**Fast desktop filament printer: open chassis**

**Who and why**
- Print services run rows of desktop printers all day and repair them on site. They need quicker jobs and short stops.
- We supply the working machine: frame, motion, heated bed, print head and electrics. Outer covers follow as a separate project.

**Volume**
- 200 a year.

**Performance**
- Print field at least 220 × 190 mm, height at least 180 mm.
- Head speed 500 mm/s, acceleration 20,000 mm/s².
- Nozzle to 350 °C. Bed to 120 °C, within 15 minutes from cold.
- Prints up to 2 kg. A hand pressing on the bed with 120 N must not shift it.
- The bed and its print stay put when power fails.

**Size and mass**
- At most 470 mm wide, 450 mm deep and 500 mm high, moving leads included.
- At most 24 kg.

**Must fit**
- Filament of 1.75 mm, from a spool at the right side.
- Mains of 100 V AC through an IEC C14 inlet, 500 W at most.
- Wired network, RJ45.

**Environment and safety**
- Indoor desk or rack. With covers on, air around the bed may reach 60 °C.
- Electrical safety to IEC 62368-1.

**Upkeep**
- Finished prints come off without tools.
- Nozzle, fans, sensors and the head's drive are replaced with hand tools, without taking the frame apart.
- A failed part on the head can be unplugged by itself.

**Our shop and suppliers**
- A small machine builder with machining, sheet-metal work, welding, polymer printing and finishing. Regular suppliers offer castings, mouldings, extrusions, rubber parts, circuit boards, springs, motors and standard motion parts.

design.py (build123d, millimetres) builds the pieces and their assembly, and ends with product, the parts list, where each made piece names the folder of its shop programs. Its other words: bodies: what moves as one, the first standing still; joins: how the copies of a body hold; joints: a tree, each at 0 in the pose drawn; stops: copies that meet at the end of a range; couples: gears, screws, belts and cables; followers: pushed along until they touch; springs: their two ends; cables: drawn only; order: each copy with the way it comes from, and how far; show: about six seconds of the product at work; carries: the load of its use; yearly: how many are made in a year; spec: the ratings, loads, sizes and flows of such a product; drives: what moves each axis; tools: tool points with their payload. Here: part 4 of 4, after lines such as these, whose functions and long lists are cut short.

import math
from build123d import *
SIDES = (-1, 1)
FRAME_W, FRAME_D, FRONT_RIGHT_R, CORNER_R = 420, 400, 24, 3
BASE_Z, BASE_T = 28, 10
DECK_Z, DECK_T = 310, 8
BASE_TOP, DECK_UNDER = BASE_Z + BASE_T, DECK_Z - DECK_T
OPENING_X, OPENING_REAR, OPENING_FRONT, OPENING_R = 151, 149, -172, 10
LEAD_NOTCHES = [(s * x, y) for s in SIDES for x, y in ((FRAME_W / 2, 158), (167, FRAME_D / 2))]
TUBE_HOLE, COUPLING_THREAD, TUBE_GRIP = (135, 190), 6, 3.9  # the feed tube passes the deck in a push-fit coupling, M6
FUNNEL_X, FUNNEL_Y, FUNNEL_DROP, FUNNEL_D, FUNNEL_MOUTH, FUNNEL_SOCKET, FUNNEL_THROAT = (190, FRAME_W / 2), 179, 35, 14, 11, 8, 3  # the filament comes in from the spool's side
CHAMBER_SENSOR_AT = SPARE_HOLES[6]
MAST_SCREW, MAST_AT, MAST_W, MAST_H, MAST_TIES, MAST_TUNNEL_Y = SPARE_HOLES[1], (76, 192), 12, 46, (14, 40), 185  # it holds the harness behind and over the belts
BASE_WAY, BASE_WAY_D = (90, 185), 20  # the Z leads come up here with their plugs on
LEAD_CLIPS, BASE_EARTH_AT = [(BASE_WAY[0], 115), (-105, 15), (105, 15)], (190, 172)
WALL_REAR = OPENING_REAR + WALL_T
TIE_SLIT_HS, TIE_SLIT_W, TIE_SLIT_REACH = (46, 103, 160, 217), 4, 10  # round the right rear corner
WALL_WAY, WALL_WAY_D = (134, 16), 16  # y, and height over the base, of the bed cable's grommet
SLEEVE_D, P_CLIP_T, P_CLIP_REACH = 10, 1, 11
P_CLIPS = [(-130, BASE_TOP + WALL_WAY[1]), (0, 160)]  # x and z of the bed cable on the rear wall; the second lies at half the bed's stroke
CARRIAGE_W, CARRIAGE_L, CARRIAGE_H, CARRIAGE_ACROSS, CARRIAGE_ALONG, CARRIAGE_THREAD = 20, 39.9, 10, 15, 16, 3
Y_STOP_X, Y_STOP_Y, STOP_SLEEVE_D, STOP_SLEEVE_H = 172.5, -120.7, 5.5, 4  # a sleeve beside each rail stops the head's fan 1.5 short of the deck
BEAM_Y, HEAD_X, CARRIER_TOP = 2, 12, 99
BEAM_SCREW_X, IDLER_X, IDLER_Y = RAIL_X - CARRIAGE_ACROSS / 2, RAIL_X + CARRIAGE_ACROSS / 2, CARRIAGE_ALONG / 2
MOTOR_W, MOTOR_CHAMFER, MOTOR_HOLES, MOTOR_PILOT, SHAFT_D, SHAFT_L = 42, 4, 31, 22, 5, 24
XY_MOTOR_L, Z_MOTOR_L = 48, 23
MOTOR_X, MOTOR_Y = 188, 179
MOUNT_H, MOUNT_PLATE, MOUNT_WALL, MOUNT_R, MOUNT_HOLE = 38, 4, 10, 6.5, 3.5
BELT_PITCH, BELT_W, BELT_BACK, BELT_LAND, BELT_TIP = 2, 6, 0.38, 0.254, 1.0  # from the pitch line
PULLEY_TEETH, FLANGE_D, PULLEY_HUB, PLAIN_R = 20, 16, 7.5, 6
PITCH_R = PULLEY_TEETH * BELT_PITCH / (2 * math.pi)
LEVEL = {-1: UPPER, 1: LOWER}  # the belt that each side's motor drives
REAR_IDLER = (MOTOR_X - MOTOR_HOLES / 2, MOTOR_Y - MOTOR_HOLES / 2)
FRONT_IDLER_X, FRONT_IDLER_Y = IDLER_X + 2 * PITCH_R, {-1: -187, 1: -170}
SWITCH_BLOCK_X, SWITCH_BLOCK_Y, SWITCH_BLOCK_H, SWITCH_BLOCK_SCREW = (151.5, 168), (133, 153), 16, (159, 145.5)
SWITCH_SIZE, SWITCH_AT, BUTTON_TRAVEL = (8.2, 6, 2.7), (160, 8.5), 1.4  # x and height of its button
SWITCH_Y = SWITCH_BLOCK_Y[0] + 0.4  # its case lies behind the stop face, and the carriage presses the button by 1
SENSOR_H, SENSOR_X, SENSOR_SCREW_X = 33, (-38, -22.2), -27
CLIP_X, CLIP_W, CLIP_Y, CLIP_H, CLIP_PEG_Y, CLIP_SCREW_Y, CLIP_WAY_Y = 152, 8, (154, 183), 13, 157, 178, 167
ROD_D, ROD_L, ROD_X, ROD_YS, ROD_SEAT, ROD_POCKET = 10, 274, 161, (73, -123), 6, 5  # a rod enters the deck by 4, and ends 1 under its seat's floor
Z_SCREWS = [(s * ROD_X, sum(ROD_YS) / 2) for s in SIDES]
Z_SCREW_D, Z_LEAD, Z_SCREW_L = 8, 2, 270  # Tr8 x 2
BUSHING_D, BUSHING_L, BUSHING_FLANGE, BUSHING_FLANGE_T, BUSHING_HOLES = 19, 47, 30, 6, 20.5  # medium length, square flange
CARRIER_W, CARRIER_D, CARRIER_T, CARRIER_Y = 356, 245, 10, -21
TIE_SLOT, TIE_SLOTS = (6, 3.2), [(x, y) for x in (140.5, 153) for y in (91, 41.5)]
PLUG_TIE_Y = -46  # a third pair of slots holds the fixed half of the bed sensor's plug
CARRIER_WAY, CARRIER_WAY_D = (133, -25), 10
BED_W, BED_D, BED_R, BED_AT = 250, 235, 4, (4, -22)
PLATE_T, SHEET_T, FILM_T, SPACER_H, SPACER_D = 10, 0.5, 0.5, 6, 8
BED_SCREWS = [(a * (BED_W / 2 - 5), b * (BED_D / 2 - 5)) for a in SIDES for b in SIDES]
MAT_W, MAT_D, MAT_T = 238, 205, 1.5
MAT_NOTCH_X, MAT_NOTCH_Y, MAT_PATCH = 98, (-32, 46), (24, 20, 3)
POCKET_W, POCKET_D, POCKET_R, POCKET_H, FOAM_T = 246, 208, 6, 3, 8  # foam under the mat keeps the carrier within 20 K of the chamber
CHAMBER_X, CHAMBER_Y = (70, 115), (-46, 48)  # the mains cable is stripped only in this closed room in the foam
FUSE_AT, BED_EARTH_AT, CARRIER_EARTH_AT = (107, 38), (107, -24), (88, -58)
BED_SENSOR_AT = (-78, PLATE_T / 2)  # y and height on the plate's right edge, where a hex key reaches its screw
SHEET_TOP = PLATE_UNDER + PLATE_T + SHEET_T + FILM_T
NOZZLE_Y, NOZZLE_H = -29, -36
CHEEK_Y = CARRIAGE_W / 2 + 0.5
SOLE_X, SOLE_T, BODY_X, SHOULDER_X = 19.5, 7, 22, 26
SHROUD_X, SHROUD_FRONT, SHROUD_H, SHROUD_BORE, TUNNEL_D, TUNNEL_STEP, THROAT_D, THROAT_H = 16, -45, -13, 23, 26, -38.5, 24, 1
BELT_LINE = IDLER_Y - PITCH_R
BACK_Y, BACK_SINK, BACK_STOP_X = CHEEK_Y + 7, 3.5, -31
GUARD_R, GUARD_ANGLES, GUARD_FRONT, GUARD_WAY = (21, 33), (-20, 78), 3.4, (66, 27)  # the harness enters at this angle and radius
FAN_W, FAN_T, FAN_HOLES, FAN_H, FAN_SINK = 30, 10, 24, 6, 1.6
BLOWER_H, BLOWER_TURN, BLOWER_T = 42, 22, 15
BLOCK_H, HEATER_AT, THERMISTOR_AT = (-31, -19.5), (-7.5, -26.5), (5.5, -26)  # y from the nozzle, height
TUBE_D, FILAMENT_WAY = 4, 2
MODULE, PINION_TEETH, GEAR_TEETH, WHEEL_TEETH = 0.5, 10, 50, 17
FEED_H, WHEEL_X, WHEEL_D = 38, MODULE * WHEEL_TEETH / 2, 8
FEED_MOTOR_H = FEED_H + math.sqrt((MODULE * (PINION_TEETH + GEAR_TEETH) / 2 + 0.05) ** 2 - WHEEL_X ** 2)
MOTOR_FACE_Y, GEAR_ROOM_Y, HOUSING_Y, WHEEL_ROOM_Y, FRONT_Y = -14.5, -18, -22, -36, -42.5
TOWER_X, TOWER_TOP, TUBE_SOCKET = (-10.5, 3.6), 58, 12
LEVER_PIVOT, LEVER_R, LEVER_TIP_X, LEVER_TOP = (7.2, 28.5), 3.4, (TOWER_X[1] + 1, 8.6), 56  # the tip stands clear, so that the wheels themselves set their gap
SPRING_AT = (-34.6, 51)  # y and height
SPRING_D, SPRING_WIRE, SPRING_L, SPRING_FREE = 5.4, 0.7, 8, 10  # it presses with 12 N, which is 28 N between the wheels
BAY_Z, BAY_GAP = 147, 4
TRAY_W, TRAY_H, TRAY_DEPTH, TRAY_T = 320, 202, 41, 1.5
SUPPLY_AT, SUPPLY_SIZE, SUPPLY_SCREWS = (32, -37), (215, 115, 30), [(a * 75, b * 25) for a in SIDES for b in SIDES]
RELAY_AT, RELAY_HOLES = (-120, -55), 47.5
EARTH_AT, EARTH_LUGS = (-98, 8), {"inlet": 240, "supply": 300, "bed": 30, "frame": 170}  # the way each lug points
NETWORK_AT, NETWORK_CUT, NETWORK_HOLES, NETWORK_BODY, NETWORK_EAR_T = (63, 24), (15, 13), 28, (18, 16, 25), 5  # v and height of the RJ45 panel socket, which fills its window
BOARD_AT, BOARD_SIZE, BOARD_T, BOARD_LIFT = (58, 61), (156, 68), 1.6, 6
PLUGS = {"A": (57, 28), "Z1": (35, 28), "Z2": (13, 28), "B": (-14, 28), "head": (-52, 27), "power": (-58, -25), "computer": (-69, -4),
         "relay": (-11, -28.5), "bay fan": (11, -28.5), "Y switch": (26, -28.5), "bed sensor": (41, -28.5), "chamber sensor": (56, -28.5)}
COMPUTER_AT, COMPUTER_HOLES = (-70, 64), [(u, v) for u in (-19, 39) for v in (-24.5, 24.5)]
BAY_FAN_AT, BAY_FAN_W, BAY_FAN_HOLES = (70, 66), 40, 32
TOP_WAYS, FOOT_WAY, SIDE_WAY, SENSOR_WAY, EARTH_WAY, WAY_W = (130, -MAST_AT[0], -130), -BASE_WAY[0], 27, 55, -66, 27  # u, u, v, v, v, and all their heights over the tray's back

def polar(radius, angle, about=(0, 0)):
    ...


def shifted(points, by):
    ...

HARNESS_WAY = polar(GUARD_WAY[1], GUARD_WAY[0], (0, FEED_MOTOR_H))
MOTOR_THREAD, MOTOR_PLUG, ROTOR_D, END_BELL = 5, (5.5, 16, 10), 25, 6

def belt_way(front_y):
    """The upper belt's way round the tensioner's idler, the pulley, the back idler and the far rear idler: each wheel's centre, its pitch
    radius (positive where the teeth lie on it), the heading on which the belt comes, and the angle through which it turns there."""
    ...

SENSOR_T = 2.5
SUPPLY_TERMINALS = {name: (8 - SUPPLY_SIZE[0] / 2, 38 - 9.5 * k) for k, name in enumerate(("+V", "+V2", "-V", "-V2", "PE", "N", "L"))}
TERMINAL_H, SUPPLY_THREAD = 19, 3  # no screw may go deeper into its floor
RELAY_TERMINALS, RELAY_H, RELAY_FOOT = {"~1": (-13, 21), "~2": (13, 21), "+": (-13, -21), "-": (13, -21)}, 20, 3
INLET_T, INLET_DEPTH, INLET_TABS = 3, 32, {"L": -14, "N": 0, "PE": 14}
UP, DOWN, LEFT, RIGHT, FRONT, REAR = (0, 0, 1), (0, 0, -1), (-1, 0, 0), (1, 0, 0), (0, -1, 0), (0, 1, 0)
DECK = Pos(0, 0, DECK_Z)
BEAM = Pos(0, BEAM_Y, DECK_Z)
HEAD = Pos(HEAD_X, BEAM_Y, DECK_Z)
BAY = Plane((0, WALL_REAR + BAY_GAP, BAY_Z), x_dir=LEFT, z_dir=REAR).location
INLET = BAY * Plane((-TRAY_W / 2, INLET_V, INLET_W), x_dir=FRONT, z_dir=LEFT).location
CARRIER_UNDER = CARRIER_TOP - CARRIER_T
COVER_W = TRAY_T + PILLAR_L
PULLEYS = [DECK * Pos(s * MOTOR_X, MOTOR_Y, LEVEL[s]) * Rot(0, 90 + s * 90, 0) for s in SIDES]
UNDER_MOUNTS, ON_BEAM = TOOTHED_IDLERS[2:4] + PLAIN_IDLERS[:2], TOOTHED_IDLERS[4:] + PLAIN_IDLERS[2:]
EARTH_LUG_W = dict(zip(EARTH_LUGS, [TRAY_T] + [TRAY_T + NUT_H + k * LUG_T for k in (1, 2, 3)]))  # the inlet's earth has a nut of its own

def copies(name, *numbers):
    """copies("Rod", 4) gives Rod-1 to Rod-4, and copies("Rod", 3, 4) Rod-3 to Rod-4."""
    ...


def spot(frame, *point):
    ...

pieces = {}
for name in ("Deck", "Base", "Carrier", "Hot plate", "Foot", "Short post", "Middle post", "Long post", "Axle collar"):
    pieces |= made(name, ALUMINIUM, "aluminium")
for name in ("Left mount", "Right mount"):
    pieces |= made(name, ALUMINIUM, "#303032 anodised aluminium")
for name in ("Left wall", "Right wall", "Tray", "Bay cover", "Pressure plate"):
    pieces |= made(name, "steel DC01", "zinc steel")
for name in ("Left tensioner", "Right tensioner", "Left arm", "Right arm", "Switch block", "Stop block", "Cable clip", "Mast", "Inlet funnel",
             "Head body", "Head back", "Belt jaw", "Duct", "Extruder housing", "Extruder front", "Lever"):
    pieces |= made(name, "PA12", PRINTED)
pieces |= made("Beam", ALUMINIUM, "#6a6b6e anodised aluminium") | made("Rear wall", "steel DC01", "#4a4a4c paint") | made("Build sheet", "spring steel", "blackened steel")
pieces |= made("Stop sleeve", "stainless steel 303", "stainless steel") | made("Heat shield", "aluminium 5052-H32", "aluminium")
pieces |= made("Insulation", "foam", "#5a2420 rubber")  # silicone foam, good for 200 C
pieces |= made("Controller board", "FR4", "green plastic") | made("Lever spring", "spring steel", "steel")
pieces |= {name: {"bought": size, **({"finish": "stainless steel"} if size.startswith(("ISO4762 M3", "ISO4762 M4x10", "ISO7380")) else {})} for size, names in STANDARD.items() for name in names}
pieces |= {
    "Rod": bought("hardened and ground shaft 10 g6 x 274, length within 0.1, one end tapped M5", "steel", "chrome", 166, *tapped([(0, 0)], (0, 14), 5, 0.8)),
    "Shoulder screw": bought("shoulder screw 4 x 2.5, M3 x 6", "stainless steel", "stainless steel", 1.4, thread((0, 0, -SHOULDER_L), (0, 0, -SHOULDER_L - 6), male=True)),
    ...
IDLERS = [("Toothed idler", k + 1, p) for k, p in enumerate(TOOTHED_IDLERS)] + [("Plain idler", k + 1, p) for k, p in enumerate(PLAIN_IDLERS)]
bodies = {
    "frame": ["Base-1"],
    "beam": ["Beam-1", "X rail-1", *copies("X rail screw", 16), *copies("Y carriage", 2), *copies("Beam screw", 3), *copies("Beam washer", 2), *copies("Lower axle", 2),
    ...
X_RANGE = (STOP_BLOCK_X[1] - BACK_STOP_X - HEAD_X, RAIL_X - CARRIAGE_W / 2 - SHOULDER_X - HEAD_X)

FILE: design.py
Y_RANGE = (Y_STOP_Y + STOP_SLEEVE_D / 2 + CARRIAGE_L / 2 - BEAM_Y, SWITCH_BLOCK_Y[0] - CARRIAGE_L / 2 - BEAM_Y)
Z_RANGE = (BASE_TOP + BUSHING_FLANGE_T - CARRIER_UNDER, DECK_Z + NOZZLE_H - SHEET_TOP)
BELT_RATIO = 360 / (PULLEY_TEETH * BELT_PITCH)


def hinge(name, on, at, axis=UP, **more):
    return {"name": name, "type": "hinge", "on": on, "moves": name, "at": at, "axis": axis, **more}


joints = [
    {"name": "y", "type": "slide", "on": "frame", "moves": "beam", "at": spot(BEAM, 0, 0, 5), "axis": REAR, "range": Y_RANGE},
    {"name": "x", "type": "slide", "on": "beam", "moves": "head", "at": spot(HEAD, 0, 0, 5), "axis": RIGHT, "range": X_RANGE},
    {"name": "z", "type": "slide", "on": "frame", "moves": "bed", "at": (0, Z_SCREWS[0][1], CARRIER_TOP), "axis": UP, "range": Z_RANGE},
    hinge("rotor a", "frame", spot(PULLEYS[0], 0, 0, 0), range=[BELT_RATIO * (x + y) for x, y in zip(X_RANGE, Y_RANGE)]),
    hinge("rotor b", "frame", spot(PULLEYS[1], 0, 0, 0), range=[BELT_RATIO * (x - y) for x, y in zip(X_RANGE, Y_RANGE[::-1])]),
    hinge("left screw", "frame", (*Z_SCREWS[0], BASE_Z)), hinge("right screw", "frame", (*Z_SCREWS[1], BASE_Z)),
    {**hinge("feed shaft", "head", spot(HEAD, -WHEEL_X, NOZZLE_Y, FEED_H), REAR), "name": "feed"},
    hinge("feed rotor", "head", spot(HEAD, 0, MOTOR_FACE_Y, FEED_MOTOR_H), REAR),
    hinge("lever", "head", spot(HEAD, LEVER_PIVOT[0], NOZZLE_Y, LEVER_PIVOT[1]), REAR, range=(0, 6)),
    hinge("idle wheel", "lever", spot(HEAD, WHEEL_X, NOZZLE_Y, FEED_H), REAR),
    {"name": "button", "type": "slide", "on": "frame", "moves": "button", "at": spot(DECK, SWITCH_AT[0], SWITCH_Y, SWITCH_AT[1]), "axis": REAR, "range": (0, BUTTON_TRAVEL)},
    *[hinge(f"{name.lower()} {k}", "beam" if p in ON_BEAM else "frame", spot(DECK, *p)) for name, k, p in IDLERS],
]

# CoreXY: the upper belt, and motor A with it, moves by x + y; the lower belt, and motor B, by x - y. A couple takes one axis, so each names one of its two
couples = [
    {"follows": "rotor a", "drive": "x", "ratio": BELT_RATIO, "cable": True},
    {"follows": "rotor b", "drive": "y", "ratio": -BELT_RATIO, "cable": True},
    {"follows": "left screw", "drive": "z", "ratio": -360 / Z_LEAD, "between": ["Z screw-1", "Z nut-1"]},
    {"follows": "right screw", "drive": "z", "ratio": -360 / Z_LEAD, "between": ["Z screw-2", "Z nut-2"]},
    {"follows": "feed rotor", "drive": "feed", "ratio": -GEAR_TEETH / PINION_TEETH, "between": ["Feed rotor-1", "Feed gear-1"]},
    {"follows": "idle wheel", "drive": "feed", "ratio": -1, "between": ["Idle wheel-1", "Drive wheel-1"]},
]


def cable(d, finish, *way):
    """A cable through (body, point) or (body, point, direction); without a direction it heads from the point before to the point after."""
    through = []
    for k, (body, point, *heading) in enumerate(way):
        heading = heading[0] if heading else (Vector(way[min(k + 1, len(way) - 1)][1]) - Vector(way[max(k - 1, 0)][1])).normalized()
        through.append([body, [round(c, 2) for c in point], [round(c, 3) for c in heading]])
    return {"d": d, "finish": finish, "through": through}


def beside(way, by):
    return [(body, Vector(point) + Vector(by), *heading) for body, point, *heading in way]


def twin(d, apart, *way, socket=None, pitch=0, spread=0):
    """A lead of two cores that lie side by side, apart in that direction; they start on the two pins of a socket of that pitch, and end spread along x."""
    cores = []
    for s in SIDES:
        core = beside(way, Vector(apart) * s * d / 2)
        cores.append(cable(d, RUBBER, *(plug(socket, -s * pitch / 2) if socket else []), *core[:-1], *beside(core[-1:], (s * spread, 0, 0))))
    return cores


def head_lead(name, cores, d, before, after, apart=(1, 0, 0)):
    """A lead on the head: so many cores side by side, from the harness through their in-line plug."""
    at, way = INLINE_PLUGS[name]
    plugged = [(*head(*(Vector(at) + Vector(way) * s * INLINE_L / 2)), way) for s in SIDES]
    return [cable(INLINE_D, "black plastic", *plugged), *[cable(d, RUBBER, *beside(before + plugged + after, Vector(apart) * (k - (cores - 1) / 2) * d)) for k in range(cores)]]


def belt_runs():
    """The stretches of belt that the beam and the head pay in and out, each drawn as four strands that make up its width"""
    d = BELT_W / 4
    r = PITCH_R - BELT_LAND + d / 2
    for s in SIDES:
        for b, level, end_y in ((1, LEVEL[-s], REAR_IDLER[1]), (-1, LEVEL[s], FRONT_IDLER_Y[s])):
            for k in range(4):
                z, line = DECK_Z + level + (k - 1.5) * d, BEAM_Y + b * (IDLER_Y - r)
                yield cable(d, RUBBER, ("head", (HEAD_X + s * BODY_X, line, z), (s, 0, 0)), ("beam", (s * IDLER_X, line, z), (s, 0, 0)),
                            ("beam", (s * (IDLER_X + r), BEAM_Y + b * IDLER_Y, z), (0, b, 0)), ("frame", (s * (IDLER_X + r), end_y, z), (0, b, 0)))


def belt_cord(s, rotor):
    """The glass cord in the belt of one side's motor, unbroken from one clamp of the head, round all its wheels, to the other."""
    z = DECK_Z + LEVEL[s]
    on = lambda body, p, heading: (body, (-s * p[0], p[1], z), (-s * polar(1, heading)[0], polar(1, heading)[1], 0))
    way = [on("head", (-s * HEAD_X - BODY_X, BEAM_Y - BELT_LINE), 180), on("beam", (-IDLER_X, BEAM_Y - BELT_LINE), 180), on("beam", (-IDLER_X - PITCH_R, BEAM_Y - IDLER_Y), -90)]
    for k, (centre, r, come, wrap) in enumerate(belt_way(FRONT_IDLER_Y[s])):
        way += [on(rotor if (k, f) == (1, 0.5) else "frame", polar(r, come + 90 + wrap * f, centre), come + wrap * f) for f in (0, 0.5, 1)]
    way += [on("beam", (IDLER_X + PITCH_R, BEAM_Y + IDLER_Y), -90), on("beam", (IDLER_X, BEAM_Y + BELT_LINE), 180), on("head", (-s * HEAD_X + BODY_X, BEAM_Y + BELT_LINE), 180)]
    return cable(0.3, RUBBER, *way)


def frame(*point):
    return ("frame", point)


def bay(u, v, w):
    return ("frame", spot(BAY, u, v, w))


def head(x, y, h):
    return ("head", spot(HEAD, x, y, h))


def bed(x, y, z):
    return ("bed", (x, y, CARRIER_TOP + z))


def plate(x, y, z):
    return bed(BED_AT[0] + x, BED_AT[1] + y, z)


def rising(at, w, to):
    """A lead's first stretch, straight out of a terminal in the bay."""
    return [(*bay(*at, w), REAR), (*bay(*at, to), REAR)]


def plug(name, along=0):
    return rising((BOARD_AT[0] + PLUGS[name][0] + along, BOARD_AT[1] + PLUGS[name][1]), BOARD_TOP + 1, 17)


def supply(name):
    return rising(shifted([SUPPLY_TERMINALS[name]], SUPPLY_AT)[0], TRAY_T + TERMINAL_H - 2, 27)


def relay(name):
    return rising(shifted([RELAY_TERMINALS[name]], RELAY_AT)[0], TRAY_T + RELAY_H - 1, 27)


def inlet(name):
    return [("frame", spot(INLET, INLET_TABS[name], 0, -INLET_DEPTH), LEFT)]


def back(way):
    """The same stretch, the other way round."""
    return [(body, point, *[tuple(-c for c in h) for h in heading]) for body, point, *heading in way[::-1]]


def top_way(k, aside=0):
    return [(*bay(TOP_WAYS[k] + aside, TRAY_H / 2 + v, WAY_W), UP) for v in (-4, 6)]


def earth(name):
    return rising(polar(10.5, EARTH_LUGS[name], EARTH_AT), EARTH_LUG_W[name] + 4, 17)


def tie(body, centre, axis, d):
    """A cable tie round a bundle; it is drawn as a cord, without its lock"""
    place = Plane(centre, z_dir=axis)
    return cable(1.2, "black plastic", *[(body, place.from_local_coords(polar(d / 2 + 0.6, a)), place.from_local_coords(polar(1, a + 90)) - place.origin) for a in range(0, 361, 90)])


def carrier_tie(y, d=SLEEVE_D):
    """The same, through two of the carrier's slots."""
    left, right, under = TIE_SLOTS[0][0], TIE_SLOTS[-1][0], (*bed(TIES_X, y, -CARRIER_T - 1), LEFT)
    return cable(1.2, "black plastic", under, (*bed(left, y, -CARRIER_T), UP), (*bed(left, y, 0), UP), (*bed(TIES_X, y, d + 0.8), RIGHT),
                 (*bed(right, y, 0), DOWN), (*bed(right, y, -CARRIER_T), DOWN), under)


def mast_tie(h):
    """The same, through one of the mast's tunnels and round the harness."""
    (x, y), half = MAST_AT, MAST_W / 2
    loop = [(0, MAST_TUNNEL_Y, RIGHT), (half - 0.5, MAST_TUNNEL_Y, RIGHT), (half + 1.2, y - 1, REAR), (0, y + BUNDLE_D / 2 + 0.6, LEFT), (-half - 1.2, y - 1, FRONT), (0.5 - half, MAST_TUNNEL_Y, RIGHT)]
    return cable(1.2, "black plastic", *[("frame", (x + dx, at, DECK_Z + h), way) for dx, at, way in loop + loop[:1]])


def harness_cores():
    """The eighteen cores stand straight in their plug, bend one by one over it, and only then gather in the sleeve."""
    u, v = shifted([PLUGS["head"]], BOARD_AT)[0]
    for k in range(9):
        for s in SIDES:
            pin = (u + (k - 4) * HEAD_PITCH, v + s * HEAD_PITCH / 2)
            yield cable(1.3, RUBBER, *rising(pin, BOARD_TOP + 1, BOARD_TOP + HEAD_PLUG_H + 1), (*bay(pin[0] - 7, pin[1] - 2, 31 + k / 2), (0.9, 0, -0.4)),
                        *beside([HARNESS_START], (0, (k - 4) / 2, s)))


def bed_core(finish, start, end, dz):
    """One core of the bed's mains cable."""
    return cable(2.2, finish, *start, *beside(MAINS_WAY, (0, 0, dz)), *end)


def xy_lead(s):
    notch = LEAD_NOTCHES[1][0] * -s
    return [frame(s * 146, 198, 280), ("frame", (notch, FRAME_D / 2, DECK_UNDER - 2), UP), ("frame", (notch - s, FRAME_D / 2 + 1, DECK_Z + 3), UP), frame(s * 161, 195, 350),
            ("frame", (s * (MOTOR_X - MOTOR_W / 2 - 3), MOTOR_Y, DECK_Z + MOUNT_H + XY_MOTOR_L - MOTOR_PLUG[2]), UP)]


def z_lead(s, name):
    x, y = BASE_WAY[0] + 1.8 * s, WALL_REAR + BAY_GAP + WAY_W
    return cable(3.4, RUBBER, *plug(name), bay(56, 93, 25), bay(36, 70, 30), bay(20, 25, 36.5), bay(-62, -60, 36.5), bay(-x + 4, -82, WAY_W + 3), ("frame", (x, y, 50), DOWN), ("frame", (x, y, BASE_Z), DOWN),
                 frame(x, y - 14, 15), *[("frame", (cx + 1.8 * s * (k == 0), cy + dy, BASE_Z - 5), FRONT) for k, (cx, cy) in enumerate((LEAD_CLIPS[0], LEAD_CLIPS[1 + (s > 0)])) for dy in (6, -6)],
                 ("frame", (s * (ROD_X - MOTOR_W / 2 - MOTOR_PLUG[0]), Z_SCREWS[0][1], BASE_Z - Z_MOTOR_L + 5), (s, 0, 0)))


RUBBER, PIN_PITCH, TERMINAL_PITCH, HEAD_PITCH, HEAD_PLUG_H = "black rubber", 2.5, 5.08, 3, 17.5  # the head's plug is a Micro-Fit 3.0
FAN_PITCH = 2  # the bay fan's plug is a JST PH, and the relay's a JST XH of three ways, so that no other lead fits a 24 V output
BUNDLE_D, TIES_X, SIDE_Z, WALL_Z, BOARD_TOP = 6.5, sum(x for x, _ in TIE_SLOTS) / 4, BAY_Z + SIDE_WAY, BASE_TOP + WALL_WAY[1], BOARD_LIFT + BOARD_T
SLEEVE_WAY = [  # clipped along the rear wall; from there a short loop, which stays behind the carrier through the whole of Z, leads to the carrier's ties
    ("frame", (-178, WALL_WAY[0], WALL_Z), RIGHT), *[("frame", (x + s * 5, OPENING_REAR - P_CLIP_T - SLEEVE_D / 2, z), RIGHT) for x, z in P_CLIPS for s in SIDES],
    (*bed(78, 140, -6), (1, 0, -0.1)), (*bed(135, 124, 4), (0.7, -0.7, 0.1)), *[(*bed(TIES_X, y, SLEEVE_D / 2 + 0.1), FRONT) for y in (TIE_SLOTS[0][1], TIE_SLOTS[1][1], 15)]]
OUTSIDE_WAY = [("frame", (-204, 178, 150), (0, -0.35, -0.94)), ("frame", (-206.5, 141, 76), (0, -0.4, -0.92)), ("frame", (-186, WALL_WAY[0], WALL_Z), RIGHT)]
MAINS_WAY = [(*bay(-66, 24.5, 22), LEFT), (*bay(105, 24.5, 22), LEFT), ("frame", (-148, 182, SIDE_Z), LEFT), ("frame", (-183, 182, SIDE_Z), LEFT),
             *beside(OUTSIDE_WAY + SLEEVE_WAY, (0, 0, -1.4)), (*bed(TIES_X, -4, 3.5), FRONT), (*bed(140.6, -18.8, 3.4), (-0.7, -0.7, -0.05)),
             (*bed(126, CARRIER_WAY[1], 1.8), LEFT), (*bed(BED_AT[0] + CHAMBER_X[1], CARRIER_WAY[1], 1.6), LEFT)]
BED_EARTH_END = (*plate(BED_EARTH_AT[0], BED_EARTH_AT[1] + 12.5, SPACER_H - 2), FRONT)
HARNESS_START = (*bay(-30, 72, 32), RIGHT)
ARCH = [((35, 156, 426), (-0.92, -0.2, 0.33)), ((-66, 136, 442), (-0.8, -0.6, 0)), ((-102, 78, 436), (0, -0.98, -0.2))]  # harness and feed tube are tied together here

HARNESS_END = (*head(HARNESS_WAY[0], GUARD_FRONT, HARNESS_WAY[1]), FRONT)
INLINE_D, INLINE_L, SLANT = 6, 12, (0, -0.6, -0.8)  # each part on the head has a keyed, latching plug of its own: its middle, and the way it points
INLINE_PLUGS = {"heater": ((29.5, -19, 56), SLANT), "sensor": ((29.5, -24.6, 60.2), SLANT), "fan": ((29.5, -13.4, 51.8), SLANT), "probe": ((-28.5, -14, 54), SLANT),
                "X sensor": ((-24, 5, 56), DOWN), "motor": ((-3, -9, 78), LEFT), "blower": ((24, 23, 68), (0.6, 0, -0.8))}
RIGHT_CHEEK = [head(28.5, -32, 36), head(24, -42.5, 22)]
PATCH_Z, FUSE_END = SPACER_H - MAT_T - MAT_PATCH[2] / 2, FUSE_AT[1] - 20.5
BED_PLUG_WAY = [(*bed(TIES_X, PLUG_TIE_Y + dy, INLINE_D / 2 + 0.1), FRONT) for dy in (3, 3 - INLINE_L)]

# Rails: 100 V AC, 5 A, from the switched and fused inlet, whose switch is the stop and cuts every drive and heater;
#   24 V, 8.3 A, from the power supply to the board's terminal; 5 V, 2 A, from the board's converter; 3.3 V, 0.1 A, from its regulator.
# Motors A and B (1.4 A), Z1 and Z2 (0.8 A): a TMC2226 each, on the plugs of those names, by four-core leads. No brakes, no encoders.
# Head harness, on the plug "head": feed motor (0.6 A, the fifth TMC2226); heater (2.5 A), head fan and blower (0.2 A), each on a
#   low-side switch; nozzle sensor, X sensor (5 V, ground, signal) and probe on inputs. Each of them has its own plug on the head.
# Bed cable, 3 x 0.75 in a silicone sheath that is unbroken from the bay to the closed room under the hot plate: live from the relay through
#   the thermal fuse to the mat (3 A), neutral, earth. The bed's sensor has a sheathed lead of its own, through a plug on the carrier, to "bed sensor".
# Earth: from the inlet to the tray's stud, and from there to the supply, the base, the hot plate and the carrier. Walls, deck and bay cover
#   take it through their screws, whose threads and seats are kept bare.
# Y switch, chamber sensor, bay fan (24 V), relay input (24 V) and computer (5 V, serial link): the plugs of those names.
# Network: from the panel socket to the computer's own.
# The leads of motors, probe, heater, thermistors, computer and network hold several cores each; the plugs on boards and motors are left out
cables = [
    *belt_runs(), belt_cord(-1, "rotor a"), belt_cord(1, "rotor b"),
    cable(TUBE_D, "#cfe2ee plastic", *[("frame", (x, FUNNEL_Y, DECK_UNDER - FUNNEL_DROP), LEFT) for x in (FUNNEL_X[0] + FUNNEL_SOCKET, TUBE_HOLE[0] + FUNNEL_DROP)],
          ("frame", (*TUBE_HOLE, DECK_UNDER), UP), ("frame", (*TUBE_HOLE, DECK_Z + 16), UP), frame(112, 176, 385),
          *[("frame", (x, y, z + 5.3), way) for (x, y, z), way in ARCH], head(-66, 2, 126), (*head(0, NOZZLE_Y, TOWER_TOP + 12), DOWN), (*head(0, NOZZLE_Y, TOWER_TOP - TUBE_SOCKET), DOWN)),  # the feed tube
    *harness_cores(),
    cable(BUNDLE_D, RUBBER, HARNESS_START, (*bay(TOP_WAYS[1] + 20, 72, 30), RIGHT), *[(*bay(TOP_WAYS[1], TRAY_H / 2 + v, WAY_W), UP) for v in (-9, 23)],
          *[("frame", (*MAST_AT, DECK_Z + h), UP) for h in (-DECK_T, MAST_H)],
          *[("frame", *station) for station in ARCH], head(-75, 40, 112), head(-4, 38, 84), (*head(HARNESS_WAY[0], BACK_Y + 3, HARNESS_WAY[1]), FRONT), HARNESS_END),  # the head harness
    *[tie("frame", (x, y, z + 2), way, BUNDLE_D + TUBE_D) for (x, y, z), way in ARCH], tie(*head(HARNESS_WAY[0], BACK_Y + 1, HARNESS_WAY[1]), REAR, BUNDLE_D),
    tie(*head(HARNESS_WAY[0], GUARD_FRONT - 1, HARNESS_WAY[1]), REAR, BUNDLE_D), *[carrier_tie(y) for _, y in TIE_SLOTS[:2]], carrier_tie(PLUG_TIE_Y, INLINE_D), *[mast_tie(h) for h in MAST_TIES],
    *head_lead("motor", 1, 2.4, [HARNESS_END], [(*head(-17, -9, FEED_MOTOR_H + 6.7), DOWN)]),
    *head_lead("heater", 1, 3, [HARNESS_END, head(23, -8, 72)], [*RIGHT_CHEEK, head(18.5, -42, 5), head(19, -39, -17), (*head(10, NOZZLE_Y + HEATER_AT[0], HEATER_AT[1]), LEFT)]),
    *head_lead("sensor", 1, 1.6, [HARNESS_END, head(22, -11, 75)], [*RIGHT_CHEEK, head(18, -38, 5), head(17.5, -27, -16), (*head(9, NOZZLE_Y + THERMISTOR_AT[0], THERMISTOR_AT[1]), LEFT)]),
    *head_lead("fan", 2, 1, [HARNESS_END, head(24, -5, 68)], [*RIGHT_CHEEK, head(20.5, -48, 12), (*head(FAN_W / 2, SHROUD_FRONT - FAN_T / 2, FAN_H), LEFT)], REAR),
    *head_lead("probe", 1, 2, [HARNESS_END, head(-6, -2, 76), head(-23, -3, 70)], [head(-29, -24, 24), head(-29, -25, 7), (*head(-26.5, -36.5, -0.5), (0.6, -0.8, 0))]),
    *head_lead("X sensor", 3, 1, [HARNESS_END, head(-4, 0, 75), head(-19, 4, 71)], [(*head(-25, CHEEK_Y - SENSOR_T / 2, SENSOR_H + 4.5), DOWN)]),
    *head_lead("blower", 2, 1, [(*head(HARNESS_WAY[0] + 3, BACK_Y + 4, HARNESS_WAY[1]), RIGHT)], [head(29, 23, 55), (*head(23.6, 23, BLOWER_H + 6), (-0.8, 0, -0.6))], REAR),
    cable(3.4, RUBBER, *plug("A"), bay(122, 86, 27), *top_way(0), *xy_lead(-1)),
    cable(3.4, RUBBER, *plug("B"), bay(32, 72, 36), bay(-40, 62, 38), bay(-112, 72, 38), *top_way(2), *xy_lead(1)),
    z_lead(-1, "Z1"), z_lead(1, "Z2"),
    *twin(1, UP, bay(60, 30, 28), bay(-30, 55, 39), bay(-114, 68, 39), *top_way(2, 2.8), frame(118, 184, 290), ("frame", (118, 184.5, DECK_Z - 1), UP), frame(130, 174, DECK_Z + 2),
          ("frame", (CLIP_X - 6, CLIP_WAY_Y, DECK_Z + 1.2), RIGHT), ("frame", (CLIP_X + 5, CLIP_WAY_Y, DECK_Z + 1.2), RIGHT), frame(164, 157, DECK_Z + 2), frame(173, 148, DECK_Z + 6),
          ("frame", (SWITCH_BLOCK_X[1], SWITCH_Y + SWITCH_SIZE[1] + 0.8, DECK_Z + SWITCH_AT[1] + 0.5), LEFT), ("frame", (SWITCH_AT[0], SWITCH_Y + SWITCH_SIZE[1] + 0.5, DECK_Z + SWITCH_AT[1] + 0.5), LEFT),
          socket="Y switch", pitch=PIN_PITCH, spread=2.5),
    *twin(1, RIGHT, bay(70, 28, 30), bay(-30, 52, 39), bay(-118, 66, 39), *top_way(2, -2.8), frame(160, 172, 259), ("frame", (181, 158, BASE_TOP + TIE_SLIT_HS[-1]), FRONT),
          ("frame", (181, 142, BASE_TOP + TIE_SLIT_HS[-1]), FRONT), frame(181, 110, 294), frame(179, 0, 298), ("frame", (CHAMBER_SENSOR_AT[0], CHAMBER_SENSOR_AT[1] + 14.5, DECK_UNDER - 2), FRONT),
          socket="chamber sensor", pitch=PIN_PITCH, spread=0.7),
    cable(SLEEVE_D, RUBBER, *SLEEVE_WAY), cable(BUNDLE_D, RUBBER, *MAINS_WAY),  # the bed cable's braided sleeve, and its sheath
    bed_core("brown plastic", [*relay("~2"), bay(-100, -16, 37), bay(-88, 18, 28)], [(*plate(FUSE_AT[0] + 2.5, FUSE_END, PATCH_Z), REAR)], 1.9),
    cable(2, RUBBER, (*plate(FUSE_AT[0] - 2.5, FUSE_END, PATCH_Z), FRONT), (*plate(MAT_NOTCH_X, 8, PATCH_Z), LEFT)),
    bed_core("blue plastic", [*supply("N"), bay(-78, -32, 38), bay(-84, 14, 30)], [(*plate(MAT_NOTCH_X, -4, PATCH_Z), LEFT)], 0),
    bed_core("green plastic", [*earth("bed"), bay(-80, 23, 24)], [BED_EARTH_END], -1.9),
    cable(2.2, "green plastic", *back([BED_EARTH_END]), (*plate(95, -4, -1), LEFT), (*bed(CARRIER_EARTH_AT[0], CARRIER_EARTH_AT[1] + 12.5, 2 - POCKET_H), FRONT)),
    cable(2.4, RUBBER, *plug("bed sensor"), bay(118, 44, WAY_W), *[(*bay(TRAY_W / 2 + u, SENSOR_WAY, WAY_W), LEFT) for u in (-5, 8)], frame(-200, 182, 185),
          *beside(OUTSIDE_WAY[:2], (0, -4, 3)), *beside(OUTSIDE_WAY[2:] + SLEEVE_WAY, (0, 0, 3.3)), (*bed(TIES_X + 1, -14, 8.4), FRONT), *BED_PLUG_WAY,
          (*plate(BED_W / 2 + 2, BED_SENSOR_AT[0] + 14.5, SPACER_H + BED_SENSOR_AT[1]), FRONT)),
    cable(INLINE_D, "black plastic", *BED_PLUG_WAY),  # the bed sensor's plug
    cable(3.4, RUBBER, (*bay(TRAY_T - TRAY_W / 2 + NETWORK_BODY[2], *NETWORK_AT), LEFT), (*bay(-100, NETWORK_AT[0], 29), LEFT), (*bay(-87, 50, 31), DOWN), (*bay(-100, 37, 33), RIGHT),
          (*bay(-136, 37, 35), RIGHT), (*bay(-147, 41.5, 24), FRONT), *[(*bay(COMPUTER_AT[0] - u, COMPUTER_AT[1] - 18, BOARD_TOP + 5.5), LEFT) for u in (66, 44)]),  # the network socket's lead
    cable(2.4, "brown plastic", *inlet("L"), bay(-110, 22, 30), bay(-84, -46, 35), *back(supply("L"))),
    cable(2.4, "brown plastic", *inlet("L"), bay(-116, 14, 33), bay(-128, -18, 35), *back(relay("~1"))),
    cable(2.4, "blue plastic", *inlet("N"), bay(-108, 4, 30), bay(-82, -36, 35), *back(supply("N"))),
    cable(2.4, "green plastic", *inlet("PE"), bay(-112, -5, 25), *back(earth("inlet"))),
    cable(2.4, "green plastic", *earth("supply"), bay(-86, -12, 30), bay(-78, -30, 35), *back(supply("PE"))),
    cable(2.4, "green plastic", *earth("frame"), bay(-116, -12, 36), bay(-138, EARTH_WAY + 4, 32), (*bay(-TRAY_W / 2 + 3, EARTH_WAY, WAY_W), RIGHT), (*bay(-TRAY_W / 2 - 4, EARTH_WAY, WAY_W), RIGHT),
          frame(183, 194, 60), ("frame", (BASE_EARTH_AT[0], BASE_EARTH_AT[1] + 12.5, BASE_TOP + 2), FRONT)),
    cable(2.8, "red plastic", *supply("+V"), bay(-50, 14, 37), bay(-12, 32, 32), *back(plug("power", TERMINAL_PITCH / 2))),
    cable(2.8, "black plastic", *supply("-V"), bay(-48, -2, 37), bay(-14, 24, 31), *back(plug("power", -TERMINAL_PITCH / 2))),
    cable(1.6, "red plastic", *plug("relay", -PIN_PITCH), bay(36, 24, 35), bay(-80, -82, 37), bay(-122, -80, 35), *back(relay("+"))),
    cable(1.6, "black plastic", *plug("relay", PIN_PITCH), bay(38, 22, 35), bay(-80, -78, 37), bay(-98, -77, 35), *back(relay("-"))),
    *twin(1.2, RIGHT, bay(66, 36, 30), (*bay(BAY_FAN_AT[0] - 4, BAY_FAN_AT[1] - BAY_FAN_W / 2, COVER_W - 4), UP), socket="bay fan", pitch=FAN_PITCH, spread=0.7),
    cable(3.4, RUBBER, *plug("computer"), bay(-26, 48, 29), *back(rising((COMPUTER_AT[0] + 28, COMPUTER_AT[1] - 24.5), BOARD_LIFT + 10, 22))),
]


def put(names, way=UP, travel=30, **more):
    return {"put": [names] if isinstance(names, str) else names, "from": way, "travel": travel, **more}


def group(name, first, *steps):
    return {"group": name, "steps": [{"put": [first] if isinstance(first, str) else first}, *steps]}


def idler(kind, k, way=UP, travel=30):
    return put([f"{kind} idler-{k}", f"{kind} idler core-{k}"], way, travel)


def axle(name, screw, post, kind, k, spacer):
    """A rear idler is threaded on its screw with its post and spacer, and the screw then clamps them under the mount."""
    return [group(name, screw, put(post, UP, 60), idler(kind, k), put(spacer)), put(f"@{name}", DOWN, 50)]


def drive(k, side, inward, *axles):
    return [group(f"motor {k}", [f"XY motor-{k}", f"XY rotor-{k}"], put(f"Pulley-{k}", DOWN), put(f"Pulley screw-{2 * k - 1}", inward), put(f"Pulley screw-{2 * k}", REAR)),
            *[build for build, _ in axles], group(f"drive {k}", f"{side} mount-1", put(f"@motor {k}", UP, 40), *[fit for _, fit in axles]), put(f"@drive {k}", UP, 50)]


order = [
    group("hot plate", "Hot plate-1", put(copies("Bed magnet", 12)), put("Heater mat-1", DOWN), put(["Thermal fuse-1", "Bed earth lug-1"], DOWN),
          put(copies("Bed lug washer", 2), DOWN), put(copies("Bed lug screw", 2), DOWN),
          put("Bed sensor-1", RIGHT), put("Bed lug washer-4", RIGHT), put("Bed lug screw-4", RIGHT), put(copies("Bed pin", 2))),
    group("bed", "Carrier-1", put(copies("Bushing", 4) + copies("Z nut", 2), DOWN, 60), put(copies("Float washer", 8), DOWN),
          put(copies("Bushing screw", 8) + copies("Shoulder screw", 8) + copies("Z nut screw", 8), DOWN),
          put("Bed earth lug-2"), put("Bed lug washer-3"), put("Bed lug screw-3"), put("Insulation-1"), put(copies("Bed spacer", 4)), put("@hot plate", UP, 50),
          *[put(f"Bed nut-{k}", tuple(math.copysign(math.sqrt(0.5), c) for c in at) + (0,), 15) for k, at in enumerate(BED_SCREWS, 1)],
          put(copies("Bed washer", 4), DOWN), put(copies("Bed screw", 4), DOWN, 40)),
    group("left wall", "Left wall-1", put(copies("Wall nut", 5)), put("Wall grommet-1", LEFT)),
    group("right wall", "Right wall-1", put(copies("Wall nut", 6, 10))),
    group("rear wall", "Rear wall-1", put(copies("Wall nut", 11, 16)), put(copies("Wall standoff", 4), FRONT), put(copies("P-clip nut", 2), REAR)),
    group("upper frame", "Deck-1", put(copies("Wall pin", 6), DOWN), *[put(f"@{side} wall", DOWN) for side in ("left", "right", "rear")], put(copies("Wall screw", 19), DOWN),
          put("Chamber sensor-1", DOWN), put("Chamber sensor screw-1", DOWN), put("Inlet funnel-1", DOWN), put(copies("Funnel screw", 2), DOWN),
          put(copies("P-clip", 2), FRONT), put(copies("P-clip screw", 2), FRONT)),
    {"put": ["Base-1"]},
    put(copies("Rod", 4)), put(copies("Foot", 4), DOWN), put(copies("Rod screw", 2) + copies("Rear rod screw", 2) + copies("Rear foot screw", 2), DOWN, 50), put(copies("Foot pad", 4), DOWN),
    *[put([f"Z motor-{k}", f"Z screw-{k}"], DOWN, 300) for k in (1, 2)], put(copies("Z motor screw", 8)),
    put(copies("Lead clip", 3), DOWN), put("Base grommet-1"), put("Base earth lug-1"), put("Base earth washer-1"), put("Base earth screw-1"),
    put("@bed", UP, 260), put("@upper frame", UP, 290), put(copies("Base screw", 16), DOWN),
    put(copies("Y rail", 2)), put(copies("Y rail screw", 26) + copies("Short rail screw", 4)), put(copies("Y carriage", 2), FRONT, 190), put(copies("Stop sleeve", 2)), put(copies("Stop screw", 2)),
    group("switch", "Switch block-1", put(["Y switch-1", "Y switch button-1"], FRONT)), put("@switch"), put("Switch block screw-1"),
    group("clip", "Cable clip-1", put("Clip insert-1", DOWN)), put("@clip"), put("Clip screw-1", DOWN), put(["Mast-1", "Tube coupling-1"]), put("Mast screw-1"),

    group("feed shaft", ["Feed shaft-1", "Feed gear-1"], put("Drive wheel-1", FRONT), put("Wheel screw-1", LEFT)),
    group("lever", "Lever-1", put("Idle wheel-1", LEFT), put("Wheel pin-1", FRONT)),
    group("housing", "Extruder housing-1", put(["Bearing outer ring-1", "Bearing inner ring-1"], FRONT)),
    group("extruder", "Extruder front-1", put(copies("Extruder insert", 2), REAR), put("Extruder insert-3", LEFT), put("Preload washer-1", REAR), put(["Bearing outer ring-2", "Bearing inner ring-2"], REAR),
          {"put": ["@lever"], "turn": {"at": spot(HEAD, LEVER_PIVOT[0], NOZZLE_Y, LEVER_PIVOT[1]), "axis": REAR, "angle": 18}, "path": [(0, 0, 2), (1.2, 0, 2), (0, 0, 45)]},
          put("Lever pin-1", REAR),
          put("@feed shaft", REAR), put("@housing", REAR), put(copies("Housing screw", 2), REAR),
          put(["Feed motor-1", "Feed rotor-1"], REAR), put(copies("Feed motor screw", 2), FRONT), put("Lever spring-1", RIGHT), put("Spring screw-1", RIGHT, 40)),
    group("head", "Head body-1", put(copies("Head insert", 2) + copies("Head limiter", 5, 6)), put(copies("Head insert", 3, 4) + copies("Head limiter", 4), DOWN),
          put(copies("Fan insert", 4), FRONT), put(copies("Head insert", 5, 9), REAR),
          put(["Heat sink-1", "Heat break-1", "Heater block-1", "Nozzle-1", "Heater cartridge-1", "Nozzle sensor-1"], DOWN, 50), put(copies("Heat sink screw", 2)), put("Guide tube-1"),
          put("Heat shield-1", FRONT, 40), put(copies("Shield screw", 2), DOWN),
          put("Probe-1", DOWN, 50), put(copies("Probe screw", 2), DOWN, 50), put("Head fan-1", FRONT), put(copies("Head fan screw", 4), FRONT),
          put("@extruder"), put(copies("Extruder screw", 2), UP, 50)),
    group("head back", "Head back-1", put(copies("Head insert", 10, 11), REAR), put("X sensor-1", FRONT), put("X sensor screw-1", FRONT)),
    group("stop block", "Stop block-1", put("Stop block limiter-1", DOWN), put("Home magnet-1", RIGHT)),
    group("gantry", "Beam-1", put("X rail-1", DOWN), put(copies("X rail screw", 16), DOWN), put("X carriage-1", RIGHT, 190), put("@head", FRONT, 50), put(copies("Head screw", 4), DOWN)),
    put("@gantry", UP, 80), put(copies("Beam shim", 3) + copies("Beam washer", 2) + copies("Short post", 3, 4)),
    idler("Toothed", 5), idler("Plain", 4), idler("Toothed", 6), idler("Plain", 3), put(copies("Axle collar", 4)), put(copies("Beam lock washer", 7)),
    put(copies("Beam screw", 3) + copies("Lower axle", 2) + copies("Upper axle", 2), UP, 40),
    put("@stop block"), put("Stop block screw-1"),

    *drive(1, "Left", RIGHT, axle("left rear axle", "Rear idler screw-1", "Middle post-1", "Toothed", 3, "Short post-1"),
           axle("left back axle", "Back idler screw-1", "Long post-2", "Plain", 1, "Mount washer-2")),
    *drive(2, "Right", LEFT, axle("right rear axle", "Rear idler screw-2", "Long post-1", "Toothed", 4, "Mount washer-1"),
           axle("right back axle", "Back idler screw-2", "Middle post-2", "Plain", 2, "Short post-2")),
    put(copies("Motor screw", 6), DOWN, 60),
    *[step for k, side in ((1, "Left"), (2, "Right")) for step in (
        group(f"tensioner {k}", f"{side} tensioner-1", put(f"Anchor insert-{k}", DOWN), put(f"Pressure plate-{k}")),
        put(f"@tensioner {k}"), put(f"Tensioner screw-{k}"), put(f"Anchor screw-{k}", DOWN),
        group(f"arm {k}", f"{side} arm-1", put(f"Arm insert-{2 * k - 1}", DOWN), put(f"Arm insert-{2 * k}", REAR), idler("Toothed", k, REAR),
              put(f"Arm axle-{k}"), put(f"Adjuster-{k}", FRONT)),
        put(f"@arm {k}"), put(f"{side} pivot screw-1", UP, 50))],
    {"put": ["Upper belt-1", "Lower belt-1"], "in_place": "threaded"}, put(copies("Belt end", 4), REAR),
    put(copies("Belt jaw", 2), REAR), put(copies("Jaw washer", 2), REAR), put(copies("Jaw screw", 2), REAR),
    put("@head back", REAR), put("Head back screw-1", REAR), put("Duct-1", REAR, 60), put(copies("Duct screw", 2), REAR), put("Blower-1", REAR), put(copies("Blower screw", 2), REAR),

    group("tray", "Tray-1", put(copies("Board standoff", 6) + copies("Computer standoff", 4) + copies("Relay stud", 2) + ["Earth stud-1"], FRONT),
          put(copies("Grommet", 2) + ["Gland-1"]), put("Grommet-3", DOWN), put("Grommet-4", RIGHT), put(["Grommet-5", "Gland-2"], LEFT), put("Gland nut-1", DOWN, 10), put("Gland nut-2", RIGHT, 10),
          put("Network socket-1", LEFT, 10), put(copies("Network screw", 2), RIGHT),
          put(copies("Pillar", 4), REAR, 50), put(copies("Pillar screw", 4), FRONT), put("Mains inlet-1", RIGHT, 50), put(copies("Inlet screw", 2), RIGHT), put(copies("Inlet nut", 2), LEFT, 10),
          *[put(copy, REAR, 50) for copy in ("Earth lug-1", "Earth nut-1", *copies("Earth lug", 2, 4), "Earth nut-2")],
          put(["Power supply-1", "Bed relay-1", "Controller board-1", "Computer-1"], REAR, 50), put(copies("Supply washer", 4), FRONT), put(copies("Supply screw", 4), FRONT),
          put(copies("Relay nut", 2) + copies("Board screw", 6) + copies("Computer screw", 4), REAR, 50)),
    put("@tray", REAR, 60), put(copies("Tray screw", 4), REAR, 50),
    group("bay cover", "Bay cover-1", put("Bay fan-1", FRONT), put(copies("Bay fan screw", 4), REAR), put(copies("Bay fan nut", 4), FRONT)),
    put("@bay cover", REAR), put(copies("Pillar screw", 5, 8), REAR),
    group("build sheet", "Build sheet-1", put("Print film-1")), {"put": ["@build sheet"], "path": [(0, 0, 20), (0, -320, 0)]},
]

product = {
    "name": "G-ZERO CoreXY printer, chassis without outer covers",
    "yearly": 200,
    "pieces": pieces,
    "bodies": bodies,  # the tensioners' arms swing when a belt is set, and are then clamped; they count to the frame
    "joins": [
        *[[copy, "Hot plate-1", "glue"] for copy in copies("Bed magnet", 12) + ["Heater mat-1"]],
        *[[copy, "Hot plate-1", "press"] for copy in copies("Bed pin", 2)], *[[copy, "Deck-1", "press"] for copy in copies("Wall pin", 6)],
        ["Print film-1", "Build sheet-1", "glue"],
        *[["Build sheet-1", copy, "magnet"] for copy in copies("Bed magnet", 12)],
        *[[f"Foot pad-{k}", f"Foot-{k}", "glue"] for k in range(1, 5)],
        ["Y switch-1", "Switch block-1", "glue"], ["Home magnet-1", "Stop block-1", "glue"],
        ["Pressure plate-1", "Left tensioner-1", "glue"], ["Pressure plate-2", "Right tensioner-1", "glue"], *[[copy, "Base-1", "glue"] for copy in copies("Lead clip", 3)],
        ["Clip insert-1", "Cable clip-1", "press"], ["Anchor insert-1", "Left tensioner-1", "press"], ["Anchor insert-2", "Right tensioner-1", "press"],
        *[[copy, "Left arm-1", "press"] for copy in copies("Arm insert", 2)], *[[copy, "Right arm-1", "press"] for copy in copies("Arm insert", 3, 4)],
        *[[copy, "Head body-1", "press"] for copy in copies("Head insert", 9) + copies("Fan insert", 4) + copies("Head limiter", 6)],
        *[[copy, "Head back-1", "press"] for copy in copies("Head insert", 10, 11)], ["Stop block limiter-1", "Stop block-1", "press"],
        *[[copy, "Extruder front-1", "press"] for copy in copies("Extruder insert", 3) + ["Lever pin-1"]],
        ["Bearing outer ring-1", "Extruder housing-1", "press"], ["Wheel pin-1", "Lever-1", "press"],
        *[[copy, "Left wall-1", "press"] for copy in copies("Wall nut", 5)], *[[copy, "Right wall-1", "press"] for copy in copies("Wall nut", 6, 10)],
        *[[copy, "Rear wall-1", "press"] for copy in copies("Wall standoff", 4) + copies("Wall nut", 11, 16) + copies("P-clip nut", 2)],
        *[[copy, "Tray-1", "press"] for copy in copies("Board standoff", 6) + copies("Computer standoff", 4) + copies("Relay stud", 2) + ["Earth stud-1"]],
        *[[copy, "Tray-1", "snap"] for copy in copies("Grommet", 5)], ["Wall grommet-1", "Left wall-1", "snap"], ["Base grommet-1", "Base-1", "snap"],
    ],
    "joints": joints,
    "stops": [
        {"joint": "y", "at": Y_RANGE[0], "between": ["Y carriage-1", "Stop sleeve-1"]}, {"joint": "y", "at": Y_RANGE[1], "between": ["Y carriage-2", "Switch block-1"]},
        {"joint": "x", "at": X_RANGE[0], "between": ["Head back-1", "Stop block-1"]}, {"joint": "x", "at": X_RANGE[1], "between": ["Head body-1", "Y carriage-2"]},
        {"joint": "z", "at": Z_RANGE[0], "between": ["Bushing-1", "Base-1"]}, {"joint": "z", "at": Z_RANGE[1], "between": ["Print film-1", "Nozzle-1"]},
        {"joint": "lever", "at": 0, "between": ["Idle wheel-1", "Drive wheel-1"]},
    ],
    "couples": couples,
    "followers": [{"joint": "button", "between": ["Y switch button-1", "Y carriage-2"], "toward": -1}],
    "springs": [{"copy": "Lever spring-1", "from": ["lever", spot(HEAD, LEVER_TIP_X[1], *SPRING_AT)], "to": ["head", spot(HEAD, LEVER_TIP_X[1] + SPRING_L, *SPRING_AT)]}],
    "cables": cables,
    "drives": [  # the drivers give 1.77 A at most, which is 76 N a belt, and 30 N are left at full speed; both motors drive both axes
        {"joint": "x", "by": ["XY motor-1", "XY rotor-1"], "rated": 30, "peak": 76, "speed": 500, "with": "y"},
        {"joint": "y", "by": ["XY motor-2", "XY rotor-2"], "rated": 30, "peak": 76, "speed": 500, "with": "x"},
        {"joint": "z", "by": ["Z motor-1", "Z screw-1"], "rated": 100, "peak": 160, "speed": 15},  # Z motor-2 lifts as much again, but an axis takes one drive
        {"joint": "feed", "by": ["Feed motor-1", "Feed rotor-1"], "rated": 0.25, "peak": 0.45, "speed": 700},
    ],
    "tools": [{"on": "Nozzle-1", "at": spot(HEAD, 0, NOZZLE_Y, NOZZLE_H), "payload_kg": 0.1}, {"on": "Print film-1", "at": (*BED_AT, SHEET_TOP), "payload_kg": 2}],
    "carries": [{"on": ["Print film-1"], "newtons": 120}],
    "order": order,
    "show": [
        {"move": {"x": X_RANGE[0] + 1, "y": Y_RANGE[1] - 0.1}, "seconds": 0.7},
        {"move": {"x": -110, "y": 90, "z": Z_RANGE[1] - 0.4}, "seconds": 1.4},
        *[{"move": {"x": x, "y": y, "feed": 200 * (k + 1)}, "seconds": 0.45} for k, (x, y) in enumerate(((100, 90), (100, -85), (-110, -85), (-110, 90), (60, -85), (100, -45), (-30, 90)))],
        {"move": {"x": 0, "y": 0, "z": 0}, "seconds": 1.4},
    ],
    "spec": {"size": [FRAME_W, FRAME_D, None], "grams": 20500,
             "volts": 100, "watts": 500, "hot": {"Heater block-1": 350, "Hot plate-1": 120, "Heater mat-1": 130}},
}
